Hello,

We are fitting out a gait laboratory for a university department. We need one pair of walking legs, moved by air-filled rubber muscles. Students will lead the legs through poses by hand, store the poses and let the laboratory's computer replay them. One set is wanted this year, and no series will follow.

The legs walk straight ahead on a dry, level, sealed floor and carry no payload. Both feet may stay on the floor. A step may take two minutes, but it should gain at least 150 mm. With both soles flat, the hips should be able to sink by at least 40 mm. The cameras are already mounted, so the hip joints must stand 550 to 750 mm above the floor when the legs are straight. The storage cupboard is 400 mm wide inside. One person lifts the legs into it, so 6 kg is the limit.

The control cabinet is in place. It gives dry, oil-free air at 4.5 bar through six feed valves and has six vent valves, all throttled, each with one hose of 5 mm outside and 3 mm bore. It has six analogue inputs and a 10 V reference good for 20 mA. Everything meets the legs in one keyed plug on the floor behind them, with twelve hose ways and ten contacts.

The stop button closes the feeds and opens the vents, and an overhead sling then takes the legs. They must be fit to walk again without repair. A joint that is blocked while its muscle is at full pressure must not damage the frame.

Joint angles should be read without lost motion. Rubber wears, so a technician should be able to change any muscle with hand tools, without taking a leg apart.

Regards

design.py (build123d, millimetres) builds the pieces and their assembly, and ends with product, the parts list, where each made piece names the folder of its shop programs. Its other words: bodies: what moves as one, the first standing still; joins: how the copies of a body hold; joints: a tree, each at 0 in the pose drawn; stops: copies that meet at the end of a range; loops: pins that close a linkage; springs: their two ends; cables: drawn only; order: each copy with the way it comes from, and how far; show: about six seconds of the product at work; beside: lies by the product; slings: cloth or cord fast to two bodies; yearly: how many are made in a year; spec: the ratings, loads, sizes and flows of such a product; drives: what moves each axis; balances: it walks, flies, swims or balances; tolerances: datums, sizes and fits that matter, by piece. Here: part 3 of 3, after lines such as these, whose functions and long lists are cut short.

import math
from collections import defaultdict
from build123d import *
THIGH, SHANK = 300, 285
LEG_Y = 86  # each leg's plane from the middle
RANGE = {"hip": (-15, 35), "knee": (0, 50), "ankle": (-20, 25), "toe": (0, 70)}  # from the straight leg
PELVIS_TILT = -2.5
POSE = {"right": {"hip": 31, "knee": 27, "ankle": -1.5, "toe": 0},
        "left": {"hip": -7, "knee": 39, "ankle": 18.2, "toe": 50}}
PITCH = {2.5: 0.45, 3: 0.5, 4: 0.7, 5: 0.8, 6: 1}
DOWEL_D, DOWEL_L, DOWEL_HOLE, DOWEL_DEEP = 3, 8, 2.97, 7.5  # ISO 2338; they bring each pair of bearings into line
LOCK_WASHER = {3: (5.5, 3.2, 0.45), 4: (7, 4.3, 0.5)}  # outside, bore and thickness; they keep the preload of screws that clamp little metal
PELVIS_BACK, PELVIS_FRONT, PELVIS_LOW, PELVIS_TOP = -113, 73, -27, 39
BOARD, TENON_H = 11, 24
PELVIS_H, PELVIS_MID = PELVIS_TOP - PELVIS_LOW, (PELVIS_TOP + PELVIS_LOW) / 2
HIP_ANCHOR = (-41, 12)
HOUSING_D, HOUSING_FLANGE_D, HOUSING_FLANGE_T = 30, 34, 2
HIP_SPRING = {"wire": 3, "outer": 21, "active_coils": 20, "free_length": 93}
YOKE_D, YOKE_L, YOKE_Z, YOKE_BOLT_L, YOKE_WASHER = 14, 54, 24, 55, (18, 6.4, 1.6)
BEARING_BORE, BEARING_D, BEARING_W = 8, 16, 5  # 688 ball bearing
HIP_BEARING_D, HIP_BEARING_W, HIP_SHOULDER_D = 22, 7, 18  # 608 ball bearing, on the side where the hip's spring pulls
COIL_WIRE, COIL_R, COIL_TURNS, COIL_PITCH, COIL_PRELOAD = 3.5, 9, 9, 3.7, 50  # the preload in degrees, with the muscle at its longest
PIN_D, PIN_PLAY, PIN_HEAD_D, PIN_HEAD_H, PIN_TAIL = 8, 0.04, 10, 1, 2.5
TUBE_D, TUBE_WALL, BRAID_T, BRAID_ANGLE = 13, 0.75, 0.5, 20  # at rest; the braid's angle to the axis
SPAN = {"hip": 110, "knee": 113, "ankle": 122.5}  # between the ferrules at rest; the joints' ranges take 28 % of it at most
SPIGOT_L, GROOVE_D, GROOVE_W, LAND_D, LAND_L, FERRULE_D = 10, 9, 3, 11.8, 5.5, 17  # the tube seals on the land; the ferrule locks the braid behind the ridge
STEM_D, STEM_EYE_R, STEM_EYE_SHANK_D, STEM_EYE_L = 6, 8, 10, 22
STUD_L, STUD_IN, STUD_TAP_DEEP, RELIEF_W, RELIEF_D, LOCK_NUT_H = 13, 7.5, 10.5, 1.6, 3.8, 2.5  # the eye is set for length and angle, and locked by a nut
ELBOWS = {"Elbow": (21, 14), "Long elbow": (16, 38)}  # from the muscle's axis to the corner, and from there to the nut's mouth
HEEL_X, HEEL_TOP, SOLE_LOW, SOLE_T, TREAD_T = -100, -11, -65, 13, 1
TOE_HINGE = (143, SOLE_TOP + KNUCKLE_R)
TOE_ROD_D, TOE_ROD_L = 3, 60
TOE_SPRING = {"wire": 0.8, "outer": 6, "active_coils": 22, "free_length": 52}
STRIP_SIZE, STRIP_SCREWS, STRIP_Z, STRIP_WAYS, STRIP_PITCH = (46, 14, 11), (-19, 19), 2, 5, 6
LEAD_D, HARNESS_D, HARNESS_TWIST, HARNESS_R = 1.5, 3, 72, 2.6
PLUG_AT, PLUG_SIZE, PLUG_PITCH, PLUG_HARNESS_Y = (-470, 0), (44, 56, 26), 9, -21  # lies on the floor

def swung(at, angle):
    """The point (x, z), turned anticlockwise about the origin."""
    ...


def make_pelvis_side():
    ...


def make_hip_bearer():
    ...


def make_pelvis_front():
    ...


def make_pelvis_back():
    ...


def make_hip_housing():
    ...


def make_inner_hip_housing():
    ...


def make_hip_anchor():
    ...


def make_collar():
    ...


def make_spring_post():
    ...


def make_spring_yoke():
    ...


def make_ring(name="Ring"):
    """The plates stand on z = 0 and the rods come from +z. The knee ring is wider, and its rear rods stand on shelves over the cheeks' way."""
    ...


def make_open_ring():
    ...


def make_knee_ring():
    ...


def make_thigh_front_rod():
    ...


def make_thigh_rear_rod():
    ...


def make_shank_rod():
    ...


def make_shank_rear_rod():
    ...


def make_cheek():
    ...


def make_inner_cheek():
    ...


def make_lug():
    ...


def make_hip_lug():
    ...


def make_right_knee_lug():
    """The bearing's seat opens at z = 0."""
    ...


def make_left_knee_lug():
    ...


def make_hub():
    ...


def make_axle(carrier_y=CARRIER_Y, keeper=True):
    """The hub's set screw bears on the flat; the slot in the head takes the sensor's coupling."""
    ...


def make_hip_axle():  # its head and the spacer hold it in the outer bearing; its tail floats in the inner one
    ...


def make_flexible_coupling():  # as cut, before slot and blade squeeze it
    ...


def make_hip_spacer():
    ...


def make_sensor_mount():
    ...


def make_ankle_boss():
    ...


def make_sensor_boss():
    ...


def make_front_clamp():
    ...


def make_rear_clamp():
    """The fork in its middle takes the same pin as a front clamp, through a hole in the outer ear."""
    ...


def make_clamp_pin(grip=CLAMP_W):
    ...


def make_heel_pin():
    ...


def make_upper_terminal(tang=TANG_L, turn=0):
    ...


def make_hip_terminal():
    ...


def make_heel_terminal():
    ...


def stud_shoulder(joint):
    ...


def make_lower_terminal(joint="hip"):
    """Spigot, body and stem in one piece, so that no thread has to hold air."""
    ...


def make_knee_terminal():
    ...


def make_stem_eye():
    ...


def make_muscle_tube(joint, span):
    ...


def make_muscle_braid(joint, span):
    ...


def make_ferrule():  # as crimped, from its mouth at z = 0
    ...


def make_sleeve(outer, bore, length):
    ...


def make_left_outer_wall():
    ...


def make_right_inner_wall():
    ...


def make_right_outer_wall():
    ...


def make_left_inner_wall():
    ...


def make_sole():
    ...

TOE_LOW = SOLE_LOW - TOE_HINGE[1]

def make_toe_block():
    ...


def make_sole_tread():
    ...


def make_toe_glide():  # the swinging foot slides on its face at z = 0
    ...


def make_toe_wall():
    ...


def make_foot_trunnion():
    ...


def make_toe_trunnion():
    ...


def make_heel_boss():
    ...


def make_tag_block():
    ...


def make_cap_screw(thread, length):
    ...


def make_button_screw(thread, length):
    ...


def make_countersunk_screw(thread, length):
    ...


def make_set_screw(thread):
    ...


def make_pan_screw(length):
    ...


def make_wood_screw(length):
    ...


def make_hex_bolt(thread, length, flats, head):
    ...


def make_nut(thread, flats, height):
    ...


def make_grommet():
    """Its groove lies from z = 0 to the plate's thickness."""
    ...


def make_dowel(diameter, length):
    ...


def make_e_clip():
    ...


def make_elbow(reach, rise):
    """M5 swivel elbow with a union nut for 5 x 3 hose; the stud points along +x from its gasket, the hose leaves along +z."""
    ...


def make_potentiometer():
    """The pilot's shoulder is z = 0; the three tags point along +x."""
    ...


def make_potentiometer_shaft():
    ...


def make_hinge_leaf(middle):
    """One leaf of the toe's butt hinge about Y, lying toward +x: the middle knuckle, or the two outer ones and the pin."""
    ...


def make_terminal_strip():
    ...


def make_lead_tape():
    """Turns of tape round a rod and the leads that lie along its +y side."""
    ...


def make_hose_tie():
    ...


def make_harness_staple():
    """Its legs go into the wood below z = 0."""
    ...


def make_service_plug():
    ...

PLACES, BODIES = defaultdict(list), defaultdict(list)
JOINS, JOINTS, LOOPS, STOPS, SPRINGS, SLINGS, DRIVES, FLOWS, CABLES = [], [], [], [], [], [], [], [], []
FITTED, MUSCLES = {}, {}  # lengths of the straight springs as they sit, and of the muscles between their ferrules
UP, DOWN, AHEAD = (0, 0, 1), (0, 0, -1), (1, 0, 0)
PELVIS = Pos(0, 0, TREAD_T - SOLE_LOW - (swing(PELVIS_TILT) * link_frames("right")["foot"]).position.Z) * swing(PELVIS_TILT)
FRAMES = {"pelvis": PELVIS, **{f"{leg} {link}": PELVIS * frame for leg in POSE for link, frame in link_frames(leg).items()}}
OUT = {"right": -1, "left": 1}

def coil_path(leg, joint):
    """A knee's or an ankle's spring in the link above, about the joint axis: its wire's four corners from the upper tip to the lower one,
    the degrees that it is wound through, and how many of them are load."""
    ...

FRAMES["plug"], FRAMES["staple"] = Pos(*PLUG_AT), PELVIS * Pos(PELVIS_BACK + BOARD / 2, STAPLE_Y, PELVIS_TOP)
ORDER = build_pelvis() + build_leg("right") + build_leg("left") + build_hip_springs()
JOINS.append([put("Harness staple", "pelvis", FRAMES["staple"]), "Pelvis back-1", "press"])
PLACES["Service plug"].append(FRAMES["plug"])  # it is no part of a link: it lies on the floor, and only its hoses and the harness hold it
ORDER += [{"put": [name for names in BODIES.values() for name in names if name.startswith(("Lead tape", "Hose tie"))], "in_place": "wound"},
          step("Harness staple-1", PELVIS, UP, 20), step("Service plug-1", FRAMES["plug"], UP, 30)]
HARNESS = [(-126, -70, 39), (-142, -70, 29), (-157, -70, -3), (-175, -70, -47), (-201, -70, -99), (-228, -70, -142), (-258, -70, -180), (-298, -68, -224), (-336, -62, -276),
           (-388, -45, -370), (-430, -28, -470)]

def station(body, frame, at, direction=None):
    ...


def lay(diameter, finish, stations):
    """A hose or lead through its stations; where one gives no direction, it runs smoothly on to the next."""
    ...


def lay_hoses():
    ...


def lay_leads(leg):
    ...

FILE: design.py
def lay_harness():
    """The two legs' five-core cables, twisted together."""
    top = (FRAMES["plug"] * Pos(0, PLUG_HARNESS_Y, PLUG_SIZE[2])).position
    spine = Edge.make_spline([(PELVIS * Pos(*at)).position for at in HARNESS] + [top + Vector(0, 0, 30), top])
    quarters = round(spine.length / HARNESS_TWIST * 4)
    for leg, out in OUT.items():
        strip, y = FRAMES[f"{leg} strip"], out * (LEG_Y - 2 * STRIP_PITCH)
        stations = [station("pelvis", strip, (-2 * out * STRIP_PITCH, 3.5, STRIP_SIZE[2] - 1), UP), station("pelvis", PELVIS, (-77, y, 23))]
        stations += [station("pelvis", PELVIS, at) for at in ([(-84, -72, 39)] if leg == "right" else [(-78, 66, 41), (-82, 42, 44), (-82, 0, 44), (-82, -42, 44), (-88, -62, 42)])]
        stations += [station("pelvis", FRAMES["staple"], (x, out * HARNESS_D / 2, HARNESS_D / 2), (-1, 0, 0)) for x in (BOARD / 2, -BOARD / 2)]
        for k in range(quarters):
            ahead = spine.tangent_at(k / quarters)
            side = ahead.cross(Vector(0, 1, 0)).normalized()
            turn = k * math.pi / 2
            stations.append(("pelvis", spine.position_at(k / quarters) + (side * math.cos(turn) + ahead.cross(side) * math.sin(turn)) * HARNESS_R * out, None))
        lay(HARNESS_D, "white plastic", stations + [("pelvis", top + Vector(out * HARNESS_R, 0, z), Vector(DOWN)) for z in (2, -8)])


lay_hoses()
lay_leads("right")
lay_leads("left")
lay_harness()


def copies(piece, shape):
    return [place * shape for place in PLACES[piece]]


def filled(name):
    leg, joint, layer = name.split()
    return copies(name, (make_muscle_tube if layer == "tube" else make_muscle_braid)(joint, MUSCLES[f"{leg} {joint}"]))


def spring_of(name):
    return {"toe": TOE_SPRING, "hip": HIP_SPRING}[name.split()[1]]


def make_joint_spring(leg, joint):
    upper_tip, upper_root, lower_root, lower_tip = coil_path(leg, joint)[0]
    with BuildPart() as spring:
        with BuildSketch(Plane.XZ.offset(-(upper_root.Y + lower_root.Y) / 2)):
            Circle(COIL_R + COIL_WIRE / 2)
            Circle(COIL_R - COIL_WIRE / 2, mode=Mode.SUBTRACT)
        extrude(amount=(abs(upper_root.Y - lower_root.Y) + COIL_WIRE) / 2, both=True)
        for root, tip in ((upper_root, upper_tip), (lower_root, lower_tip)):
            with BuildSketch(Plane(tip, z_dir=root - tip)):
                Circle(COIL_WIRE / 2)
            extrude(amount=(root - tip).length - COIL_WIRE / 2)
    return spring.part


def make_fitted_spring(name):
    spring = spring_of(name)
    return make_sleeve(spring["outer"], spring["outer"] - 2 * spring["wire"], FITTED[name])


def make_hooked_spring(name):
    wire, radius = HIP_SPRING["wire"], (HIP_SPRING["outer"] - HIP_SPRING["wire"]) / 2
    with BuildPart() as spring:
        with BuildSketch(Plane.XY.offset(2 * radius)):
            Circle(radius + wire / 2)
            Circle(radius - wire / 2, mode=Mode.SUBTRACT)
        extrude(amount=FITTED[name] - 4 * radius)
        with Locations(*[Plane.XZ * Pos(0, z) for z in (radius, FITTED[name] - radius)]):
            Torus(radius, wire / 2)
        with Locations(*[(radius, 0, z) for z in (1.5 * radius, FITTED[name] - 1.5 * radius)]):
            Box(0.8 * wire, 0.8 * wire, radius + wire)
        Box(3 * radius, 3 * radius, FITTED[name], align=(Align.CENTER, Align.CENTER, Align.MIN), mode=Mode.INTERSECT)
    return spring.part


def make_right_hip_spring():
    return make_hooked_spring("Right hip spring")


def make_right_knee_spring():
    return make_joint_spring("right", "knee")


def make_right_ankle_spring():
    return make_joint_spring("right", "ankle")


def make_right_toe_spring():
    return make_fitted_spring("Right toe spring")


def make_left_hip_spring():
    return make_hooked_spring("Left hip spring")


def make_left_knee_spring():
    return make_joint_spring("left", "knee")


def make_left_ankle_spring():
    return make_joint_spring("left", "ankle")


def make_left_toe_spring():
    return make_fitted_spring("Left toe spring")


if __name__ == "__main__":
    assembly = Compound(children=[
        *copies("Pelvis back", make_pelvis_back()),  # Pelvis back
        *copies("Pelvis front", make_pelvis_front()),  # Pelvis front
        *copies("Pelvis side", make_pelvis_side()),  # Pelvis side
        *copies("Hip bearer", make_hip_bearer()),  # Hip bearer
        *copies("Hip housing", make_hip_housing()),  # Hip housing
        *copies("Inner hip housing", make_inner_hip_housing()),  # Inner hip housing
        *copies("Hip anchor", make_hip_anchor()),  # Hip anchor
        *copies("Collar", make_collar()),  # Collar
        *copies("Spring yoke", make_spring_yoke()),  # Spring yoke
        *copies("Spring post", make_spring_post()),  # Spring post
        *copies("Ring", make_ring()),  # Ring
        *copies("Open ring", make_open_ring()),  # Open ring
        *copies("Knee ring", make_knee_ring()),  # Knee ring
        *copies("Thigh front rod", make_thigh_front_rod()),  # Thigh front rod
        *copies("Thigh rear rod", make_thigh_rear_rod()),  # Thigh rear rod
        *copies("Shank rod", make_shank_rod()),  # Shank rod
        *copies("Shank rear rod", make_shank_rear_rod()),  # Shank rear rod
        *copies("Cheek", make_cheek()),  # Cheek
        *copies("Inner cheek", make_inner_cheek()),  # Inner cheek
        *copies("Right knee lug", make_right_knee_lug()),  # Right knee lug

        *copies("Left knee lug", make_left_knee_lug()),  # Left knee lug
        *copies("Lug", make_lug()),  # Lug
        *copies("Hip lug", make_hip_lug()),  # Hip lug
        *copies("Hub", make_hub()),  # Hub
        *copies("Hip axle", make_hip_axle()),  # Hip axle
        *copies("Hip spacer", make_hip_spacer()),  # Hip spacer
        *copies("Axle", make_axle()),  # Axle
        *copies("Flexible coupling", make_flexible_coupling()),  # Flexible coupling
        *copies("Sensor mount", make_sensor_mount()),  # Sensor mount
        *copies("Front clamp", make_front_clamp()),  # Front clamp
        *copies("Rear clamp", make_rear_clamp()),  # Rear clamp
        *copies("Clamp pin", make_clamp_pin()),  # Clamp pin
        *copies("Heel pin", make_heel_pin()),  # Heel pin
        *copies("Upper terminal", make_upper_terminal()),  # Upper terminal
        *copies("Hip terminal", make_hip_terminal()),  # Hip terminal
        *copies("Lower terminal", make_lower_terminal()),  # Lower terminal
        *copies("Knee terminal", make_knee_terminal()),  # Knee terminal
        *copies("Heel terminal", make_heel_terminal()),  # Heel terminal
        *copies("Stem eye", make_stem_eye()),  # Stem eye
        *copies("Right outer wall", make_right_outer_wall()),  # Right outer wall
        *copies("Right inner wall", make_right_inner_wall()),  # Right inner wall
        *copies("Left outer wall", make_left_outer_wall()),  # Left outer wall
        *copies("Left inner wall", make_left_inner_wall()),  # Left inner wall
        *copies("Sole", make_sole()),  # Sole
        *copies("Toe block", make_toe_block()),  # Toe block
        *copies("Toe wall", make_toe_wall()),  # Toe wall
        *copies("Sole tread", make_sole_tread()),  # Sole tread
        *copies("Toe glide", make_toe_glide()),  # Toe glide
        *copies("Sensor boss", make_sensor_boss()),  # Sensor boss
        *copies("Ankle boss", make_ankle_boss()),  # Ankle boss
        *copies("Heel boss", make_heel_boss()),  # Heel boss
        *copies("Foot trunnion", make_foot_trunnion()),  # Foot trunnion
        *copies("Toe trunnion", make_toe_trunnion()),  # Toe trunnion
        *copies("Tag block", make_tag_block()),  # Tag block
        *filled("Right hip tube"),  # Right hip tube
        *filled("Right hip braid"),  # Right hip braid
        *filled("Right knee tube"),  # Right knee tube
        *filled("Right knee braid"),  # Right knee braid
        *filled("Right ankle tube"),  # Right ankle tube
        *filled("Right ankle braid"),  # Right ankle braid
        *copies("Right hip spring", make_right_hip_spring()),  # Right hip spring
        *copies("Right knee spring", make_right_knee_spring()),  # Right knee spring
        *copies("Right ankle spring", make_right_ankle_spring()),  # Right ankle spring
        *copies("Right toe spring", make_right_toe_spring()),  # Right toe spring
        *filled("Left hip tube"),  # Left hip tube
        *filled("Left hip braid"),  # Left hip braid
        *filled("Left knee tube"),  # Left knee tube
        *filled("Left knee braid"),  # Left knee braid
        *filled("Left ankle tube"),  # Left ankle tube
        *filled("Left ankle braid"),  # Left ankle braid
        *copies("Left hip spring", make_left_hip_spring()),  # Left hip spring
        *copies("Left knee spring", make_left_knee_spring()),  # Left knee spring
        *copies("Left ankle spring", make_left_ankle_spring()),  # Left ankle spring
        *copies("Left toe spring", make_left_toe_spring()),  # Left toe spring
        *copies("Bearing outer ring", make_sleeve(BEARING_D, 11, BEARING_W)),  # Bearing outer ring
        *copies("Bearing inner ring", make_sleeve(10.6, BEARING_BORE, BEARING_W)),  # Bearing inner ring
        *copies("Hip bearing outer ring", make_sleeve(HIP_BEARING_D, 12.9, HIP_BEARING_W)),  # Hip bearing outer ring
        *copies("Hip bearing inner ring", make_sleeve(12.5, BEARING_BORE, HIP_BEARING_W)),  # Hip bearing inner ring
        *copies("Potentiometer", make_potentiometer()),  # Potentiometer
        *copies("Potentiometer shaft", make_potentiometer_shaft()),  # Potentiometer shaft
        *copies("Elbow", make_elbow(*ELBOWS["Elbow"])),  # Elbow
        *copies("Long elbow", make_elbow(*ELBOWS["Long elbow"])),  # Long elbow
        *copies("Ferrule", make_ferrule()),  # Ferrule
        *copies("Grommet", make_grommet()),  # Grommet
        *copies("Lead tape", make_lead_tape()),  # Lead tape
        *copies("Hose tie", make_hose_tie()),  # Hose tie
        *copies("Harness staple", make_harness_staple()),  # Harness staple
        *copies("Service plug", make_service_plug()),  # Service plug
        *copies("Hinge leaf", make_hinge_leaf(False)),  # Hinge leaf
        *copies("Hinge middle leaf", make_hinge_leaf(True)),  # Hinge middle leaf
        *copies("Terminal strip", make_terminal_strip()),  # Terminal strip
        *copies("Rod screw", make_cap_screw(4, 16)),  # Rod screw
        *copies("Shelf screw", make_cap_screw(4, 12)),  # Shelf screw
        *copies("Catch screw", make_button_screw(4, 10)),  # Catch screw
        *copies("Plate screw", make_button_screw(3, 6)),  # Plate screw
        *copies("Mount screw", make_cap_screw(2.5, 6)),  # Mount screw
        *copies("Long lock screw", make_pan_screw(16)),  # Long lock screw
        *copies("Short lock screw", make_pan_screw(10)),  # Short lock screw
        *copies("Axle screw", make_button_screw(5, 8)),  # Axle screw
        *copies("Sole screw", make_button_screw(4, 8)),  # Sole screw
        *copies("Hinge screw", make_button_screw(3, 6)),  # Hinge screw
        *copies("Hub screw", make_set_screw(4)),  # Hub screw
        *copies("Collar screw", make_set_screw(3)),  # Collar screw
        *copies("Sensor screw", make_set_screw(3)),  # Sensor screw
        *copies("Tag screw", make_countersunk_screw(3, 12)),  # Tag screw
        *copies("Glide screw", make_countersunk_screw(3, 8)),  # Glide screw
        *copies("Wall nut", make_nut(3, 5.5, 2.4)),  # Wall nut
        *copies("Lock nut", make_nut(5, 8, LOCK_NUT_H)),  # Lock nut
        *copies("Strip screw", make_wood_screw(12)),  # Strip screw
        *copies("Yoke bolt", make_hex_bolt(6, YOKE_BOLT_L, 10, 4)),  # Yoke bolt
        *copies("Yoke washer", make_sleeve(*YOKE_WASHER)),  # Yoke washer
        *copies("Anchor bolt", make_hex_bolt(5, 10, 8, 3.5)),  # Anchor bolt
        *copies("Anchor washer", make_sleeve(10, 5.3, 1)),  # Anchor washer
        *copies("Lock washer M3", make_sleeve(*LOCK_WASHER[3])),  # Lock washer M3
        *copies("Lock washer M4", make_sleeve(*LOCK_WASHER[4])),  # Lock washer M4
        *copies("E-clip", make_e_clip()),  # E-clip
        *copies("Dowel", make_dowel(DOWEL_D, DOWEL_L)),  # Dowel
        *copies("Toe spring rod", make_dowel(TOE_ROD_D, TOE_ROD_L)),  # Toe spring rod
    ])

MADE = {  # material, finish, pieces
    ("ash", "ash"): ["Pelvis back", "Pelvis front", "Pelvis side", "Hip bearer"],
    ("aluminium 6061-T6", "aluminium"): ["Hip housing", "Inner hip housing", "Hip spacer", "Cheek", "Inner cheek", "Right knee lug", "Left knee lug", "Lug", "Hip lug", "Collar",
                                         "Sensor mount", "Front clamp", "Rear clamp", "Upper terminal", "Hip terminal", "Lower terminal", "Knee terminal", "Heel terminal", "Stem eye",
                                         "Sole", "Sensor boss", "Ankle boss", "Heel boss"],
    ("aluminium 6061-T6", "polished aluminium"): ["Ring", "Open ring", "Knee ring"],
    ("aluminium 7075-T6", "polished aluminium"): ["Thigh rear rod", "Shank rod", "Shank rear rod"],
    ("aluminium 7075-T6", "aluminium"): ["Hub", "Spring yoke"],
    ("aluminium 5052-H32", "aluminium"): ["Right outer wall", "Right inner wall", "Left outer wall", "Left inner wall"],
    ("aluminium 6061-T6", "dark grey anodised aluminium"): ["Toe block", "Toe wall"],
    ("stainless steel 303", "stainless steel"): ["Foot trunnion"],
    ("alloy steel 42CrMo4", "blackened steel"): ["Hip anchor", "Hip axle", "Axle", "Clamp pin", "Heel pin", "Spring post", "Thigh front rod"],  # quenched and tempered
    ("brass C360", "brass"): ["Toe trunnion"],
    ("acetal (POM)", "white plastic"): ["Tag block"],
    ("rubber NR", "black rubber"): ["Sole tread"],
    ("PTFE", "dark grey plastic"): ["Toe glide"],
    ("spring steel", "blackened steel"): [f"{leg.title()} {joint} spring" for leg in POSE for joint in RANGE],
    ("rubber NBR", "black rubber"): ["Flexible coupling"],
}
# Lock screws, set screws, axle and catch screws go in with thread-locker.
STANDARD = {"Bearing outer ring": "BEARING 688", "Bearing inner ring": "BEARING 688", "Hip bearing outer ring": "BEARING 608", "Hip bearing inner ring": "BEARING 608",
            "Rod screw": "ISO4762 M4x16", "Shelf screw": "ISO4762 M4x12", "Plate screw": "ISO7380 M3x6", "Mount screw": "ISO4762 M2.5x6", "Long lock screw": "ISO7045 M3x16",
            "Short lock screw": "ISO7045 M3x10", "Axle screw": "ISO7380 M5x8", "Sole screw": "ISO7380 M4x8", "Catch screw": "ISO7380 M4x10", "Hinge screw": "ISO7380 M3x6",
            "Hub screw": "ISO4026 M4x4", "Collar screw": "ISO4026 M3x3", "Sensor screw": "ISO4026 M3x3", "Tag screw": "ISO10642 M3x12", "Wall nut": "ISO4032 M3", "Lock nut": "ISO4035 M5",
            "Strip screw": "WOOD 3x12", "Yoke bolt": "ISO4017 M6x55", "Anchor bolt": "ISO4017 M5x10", "Anchor washer": "ISO7089 M5", "E-clip": "DIN6799 6", "Dowel": "ISO2338 3x8",
            "Glide screw": "ISO10642 M3x8", "Toe spring rod": "ISO2338 3x60"}


def thread(male, d, start, end):
    return {"male": male, "d": d, "pitch": PITCH[d], "from": list(start), "to": list(end)}


POT = "potentiometer 5 kilohm, single turn, 20 mm, plain 10 mm pilot, blade shaft"
ELBOW = {"finish": "nickel", "material": "brass", "threads": [thread(True, 5, (0, 0, 0), (4, 0, 0))]}
BUTT_HINGE = {"bought": "butt hinge 20 x 26 x 1, stainless", "finish": "stainless steel", "material": "stainless steel 304", "grams": 2.5}
UNITS = {
    "Potentiometer": {"bought": POT, "finish": "white plastic", "material": "plastic", "grams": 12},
    "Potentiometer shaft": {"bought": POT, "finish": "stainless steel", "material": "stainless steel 303", "grams": 4},
    "Elbow": {"bought": "swivel elbow union M5 with gasket, for 5 x 3 hose, 10 bar", "grams": 6, **ELBOW},
    "Long elbow": {"bought": "extended swivel elbow union M5 with gasket, for 5 x 3 hose, 10 bar", "grams": 10, **ELBOW},
    "Ferrule": {"bought": "black hose crimp ferrule 17 x 10 for 14 mm braided hose", "finish": "black paint", "material": "aluminium 3003-H14", "grams": 2.5},
    "Yoke washer": {"bought": "large washer ISO 7093 M6, 18 x 1.6", "finish": "zinc steel", "material": "steel", "grams": 2.8},
    "Lock washer M3": {"bought": "serrated conical lock washer M3, 5.5 x 0.45", "finish": "zinc steel", "material": "spring steel", "grams": 0.05},
    "Lock washer M4": {"bought": "serrated conical lock washer M4, 7 x 0.5", "finish": "zinc steel", "material": "spring steel", "grams": 0.09},
    "Grommet": {"bought": "rubber grommet for a 3 mm hole and a 1.5 mm lead", "finish": "black rubber", "material": "rubber", "grams": 0.1},
    "Lead tape": {"bought": "cloth insulating tape 8 mm", "finish": "black fabric", "material": "fabric", "grams": 0.1},
    "Hose tie": {"bought": "cable tie 3 x 100", "finish": "black plastic", "material": "PA6", "grams": 0.3},
    "Harness staple": {"bought": "insulated cable staple 6 x 16", "finish": "zinc steel", "material": "steel", "grams": 0.3},
    "Service plug": {"bought": "keyed multi-coupling plug for 12 hoses 5 x 3 and 10 contacts", "finish": "dark grey plastic", "material": "PA6", "grams": 70},
    "Hinge leaf": BUTT_HINGE, "Hinge middle leaf": BUTT_HINGE,
    "Terminal strip": {"bought": "terminal strip, 5 ways, 3 A", "finish": "black plastic", "material": "bakelite", "grams": 11},
}
for name in MUSCLES:
    span = SPAN[name.split()[1]]
    UNITS[f"{name} tube"] = {"bought": f"latex tubing {TUBE_D} x {TUBE_WALL}, cut {span + 2 * LAND_L:g} long", "finish": "black rubber", "material": "rubber NR", "grams": 3.4}
    UNITS[f"{name} braid"] = {"bought": f"close-woven polyester braided sleeving 14 to 32, 3 kN, cut {span + 2 * SPIGOT_L + TUBE_D - GROOVE_D:g} long", "finish": "black fabric", "material": "fabric", "grams": 3}
PIECES = {name: {"folder": name.lower().replace(" ", "_"), "material": material, "finish": finish} for (material, finish), names in MADE.items() for name in names}
PIECES |= {name: {"bought": size, "finish": "zinc steel"} for name, size in STANDARD.items()} | UNITS
for name, joint in (("Lower terminal", "hip"), ("Knee terminal", "knee")):
    PIECES[name]["threads"] = [thread(True, 5, (0, 0, stud_shoulder(joint) - RELIEF_W), (0, 0, stud_shoulder(joint) - STUD_L))]
PIECES["Stem eye"]["threads"] = [thread(False, 5, (0, 0, -STEM_EYE_L), (0, 0, STUD_TAP_DEEP - STEM_EYE_L))]

# In sides and bearers, the holes for a hip's housing and its anchor are milled to their places in one set-up, and held as a pair; the boards come from one seasoned plank.
HIP_HOLES = {"datums": [[PELVIS_BACK / 2, PELVIS_MID, 0], [0, PELVIS_LOW, BOARD / 2]],
             "features": [{"at": [x, y, BOARD / 2], "d": d, "position": 0.2} for d, (x, y) in ((HOUSING_D, (0, 0)), (PIN_D, HIP_ANCHOR))]}


# ================================================================ the taught walk
# One foot stands flat, its ankle at x = 0, while the other slides ahead on its toe and is set down; then they change over. A station gives the sliding foot's
# place and its heel's lift in degrees, and the hips' place and height. The hips keep ahead of the feet's middle, so that the standing sole bears the weight.
STEP = 195
WALK = [(-STEP, 20, 29, 619), (-130, 14, 63, 626), (-65, 8, 95, 629), (0, 6, 118, 628), (65, 6, 138, 627), (130, 6, 161, 624), (STEP, 6, 171, 623), (STEP, 0, 180, 620)]
DRAW_UP = [(-400, 27, -105, 616), (-330, 24, -55, 619), (-260, 22, -10, 620)]
BETWEEN = 2  # poses to a station, which keep the toe on the floor between them


def leg_pose(x, lift, hip_x, hip_z):
    """Hip, knee, ankle and toe of a leg whose toe lies flat on the floor."""
    hinge_x, hinge_z = swung(TOE_HINGE, -lift)
    ahead, down = x + TOE_HINGE[0] - hinge_x - hip_x, hip_z - (TREAD_T - TOE_LOW - hinge_z)
    knee = math.acos((ahead ** 2 + down ** 2 - THIGH ** 2 - SHANK ** 2) / (2 * THIGH * SHANK))
    thigh = math.degrees(math.atan2(ahead, down) + math.atan2(SHANK * math.sin(knee), THIGH + SHANK * math.cos(knee)))
    return thigh - PELVIS_TILT, math.degrees(knee), math.degrees(knee) - thigh - lift, lift


def stride(standing, sliding, stations):
    """The moves of one step, from the first station through the others."""
    moves = []
    for start, end in zip(stations, stations[1:]):
        for k in range(1, BETWEEN + 1):
            x, lift, *hip = (a + (b - a) * k / BETWEEN for a, b in zip(start, end))
            poses = {standing: leg_pose(0, 0, *hip), sliding: leg_pose(x, lift, *hip)}
            moves.append({"move": {f"{leg} {joint}": round(angle - POSE[leg][joint], 2) for leg in poses for joint, angle in zip(RANGE, poses[leg])}, "seconds": 0.16, "steady": True})
    return moves


ANKLE_X = FRAMES["right foot"].position.X
LEFT_LIFT = POSE["left"]["knee"] - POSE["left"]["hip"] - POSE["left"]["ankle"] - PELVIS_TILT
AS_POSED = (FRAMES["left toe"].position.X - TOE_HINGE[0] - ANKLE_X, LEFT_LIFT, -ANKLE_X, PELVIS.position.Z)
CHANGE_OVER = [(-STEP, 0, WALK[-1][2] - STEP, WALK[-1][3]), (-STEP, 8, -4, 627)]  # the rear heel rises once the front foot is flat

product = {
    "name": "Waseda walking legs with rubber muscles",
    "yearly": 1,
    "pieces": PIECES,
    "bodies": dict(BODIES),
    "beside": ["Service plug-1"],
    "joins": JOINS,
    "joints": JOINTS,
    "loops": LOOPS,
    "stops": STOPS,
    "springs": SPRINGS,
    "slings": SLINGS,  # the muscles' tubes and braids: they fold when slack, and are taut at the long end of each joint's range
    "drives": DRIVES,  # by: a muscle's tube and the terminal that it draws up; the spring that turns the joint back is under springs
    # Air: dry and free of oil, 4.5 bar from a regulator with a relief valve, off board. Each muscle has a fill hose at its upper elbow and a vent hose at its lower one,
    # each with its own throttled 24 V valve off board: the fill valves are shut without current, the vent valves open. The frame bears a blocked muscle at full pressure.
    # Sensor rail: 10 V, 12 mA, fused at the controller, through the service plug and the twisted harness to each leg's terminal strip.
    # Each potentiometer has a three-core lead to that strip, and its wiper goes on to an analogue input; each cable is drawn to one of its terminals
    # In a pause the controller goes on holding the pose, as trapped air alone is soft. The stop button, at the controller, cuts the valves' supply:
    # every muscle is vented, and the laboratory's slack tether takes the robot. No motor, valve or board rides on the legs.
    "cables": CABLES,
    "order": ORDER,
    "tolerances": {"Pelvis side": HIP_HOLES, "Hip bearer": HIP_HOLES},
    "balances": True,  # it has no sideways joint, so it walks with both feet on the floor, and stands only while its muscles hold air
    "show": stride("right", "left", [AS_POSED, *DRAW_UP, *WALK]) + stride("left", "right", [*CHANGE_OVER, *WALK]),
    "spec": {"grams": 5600, "flows": FLOWS},
}
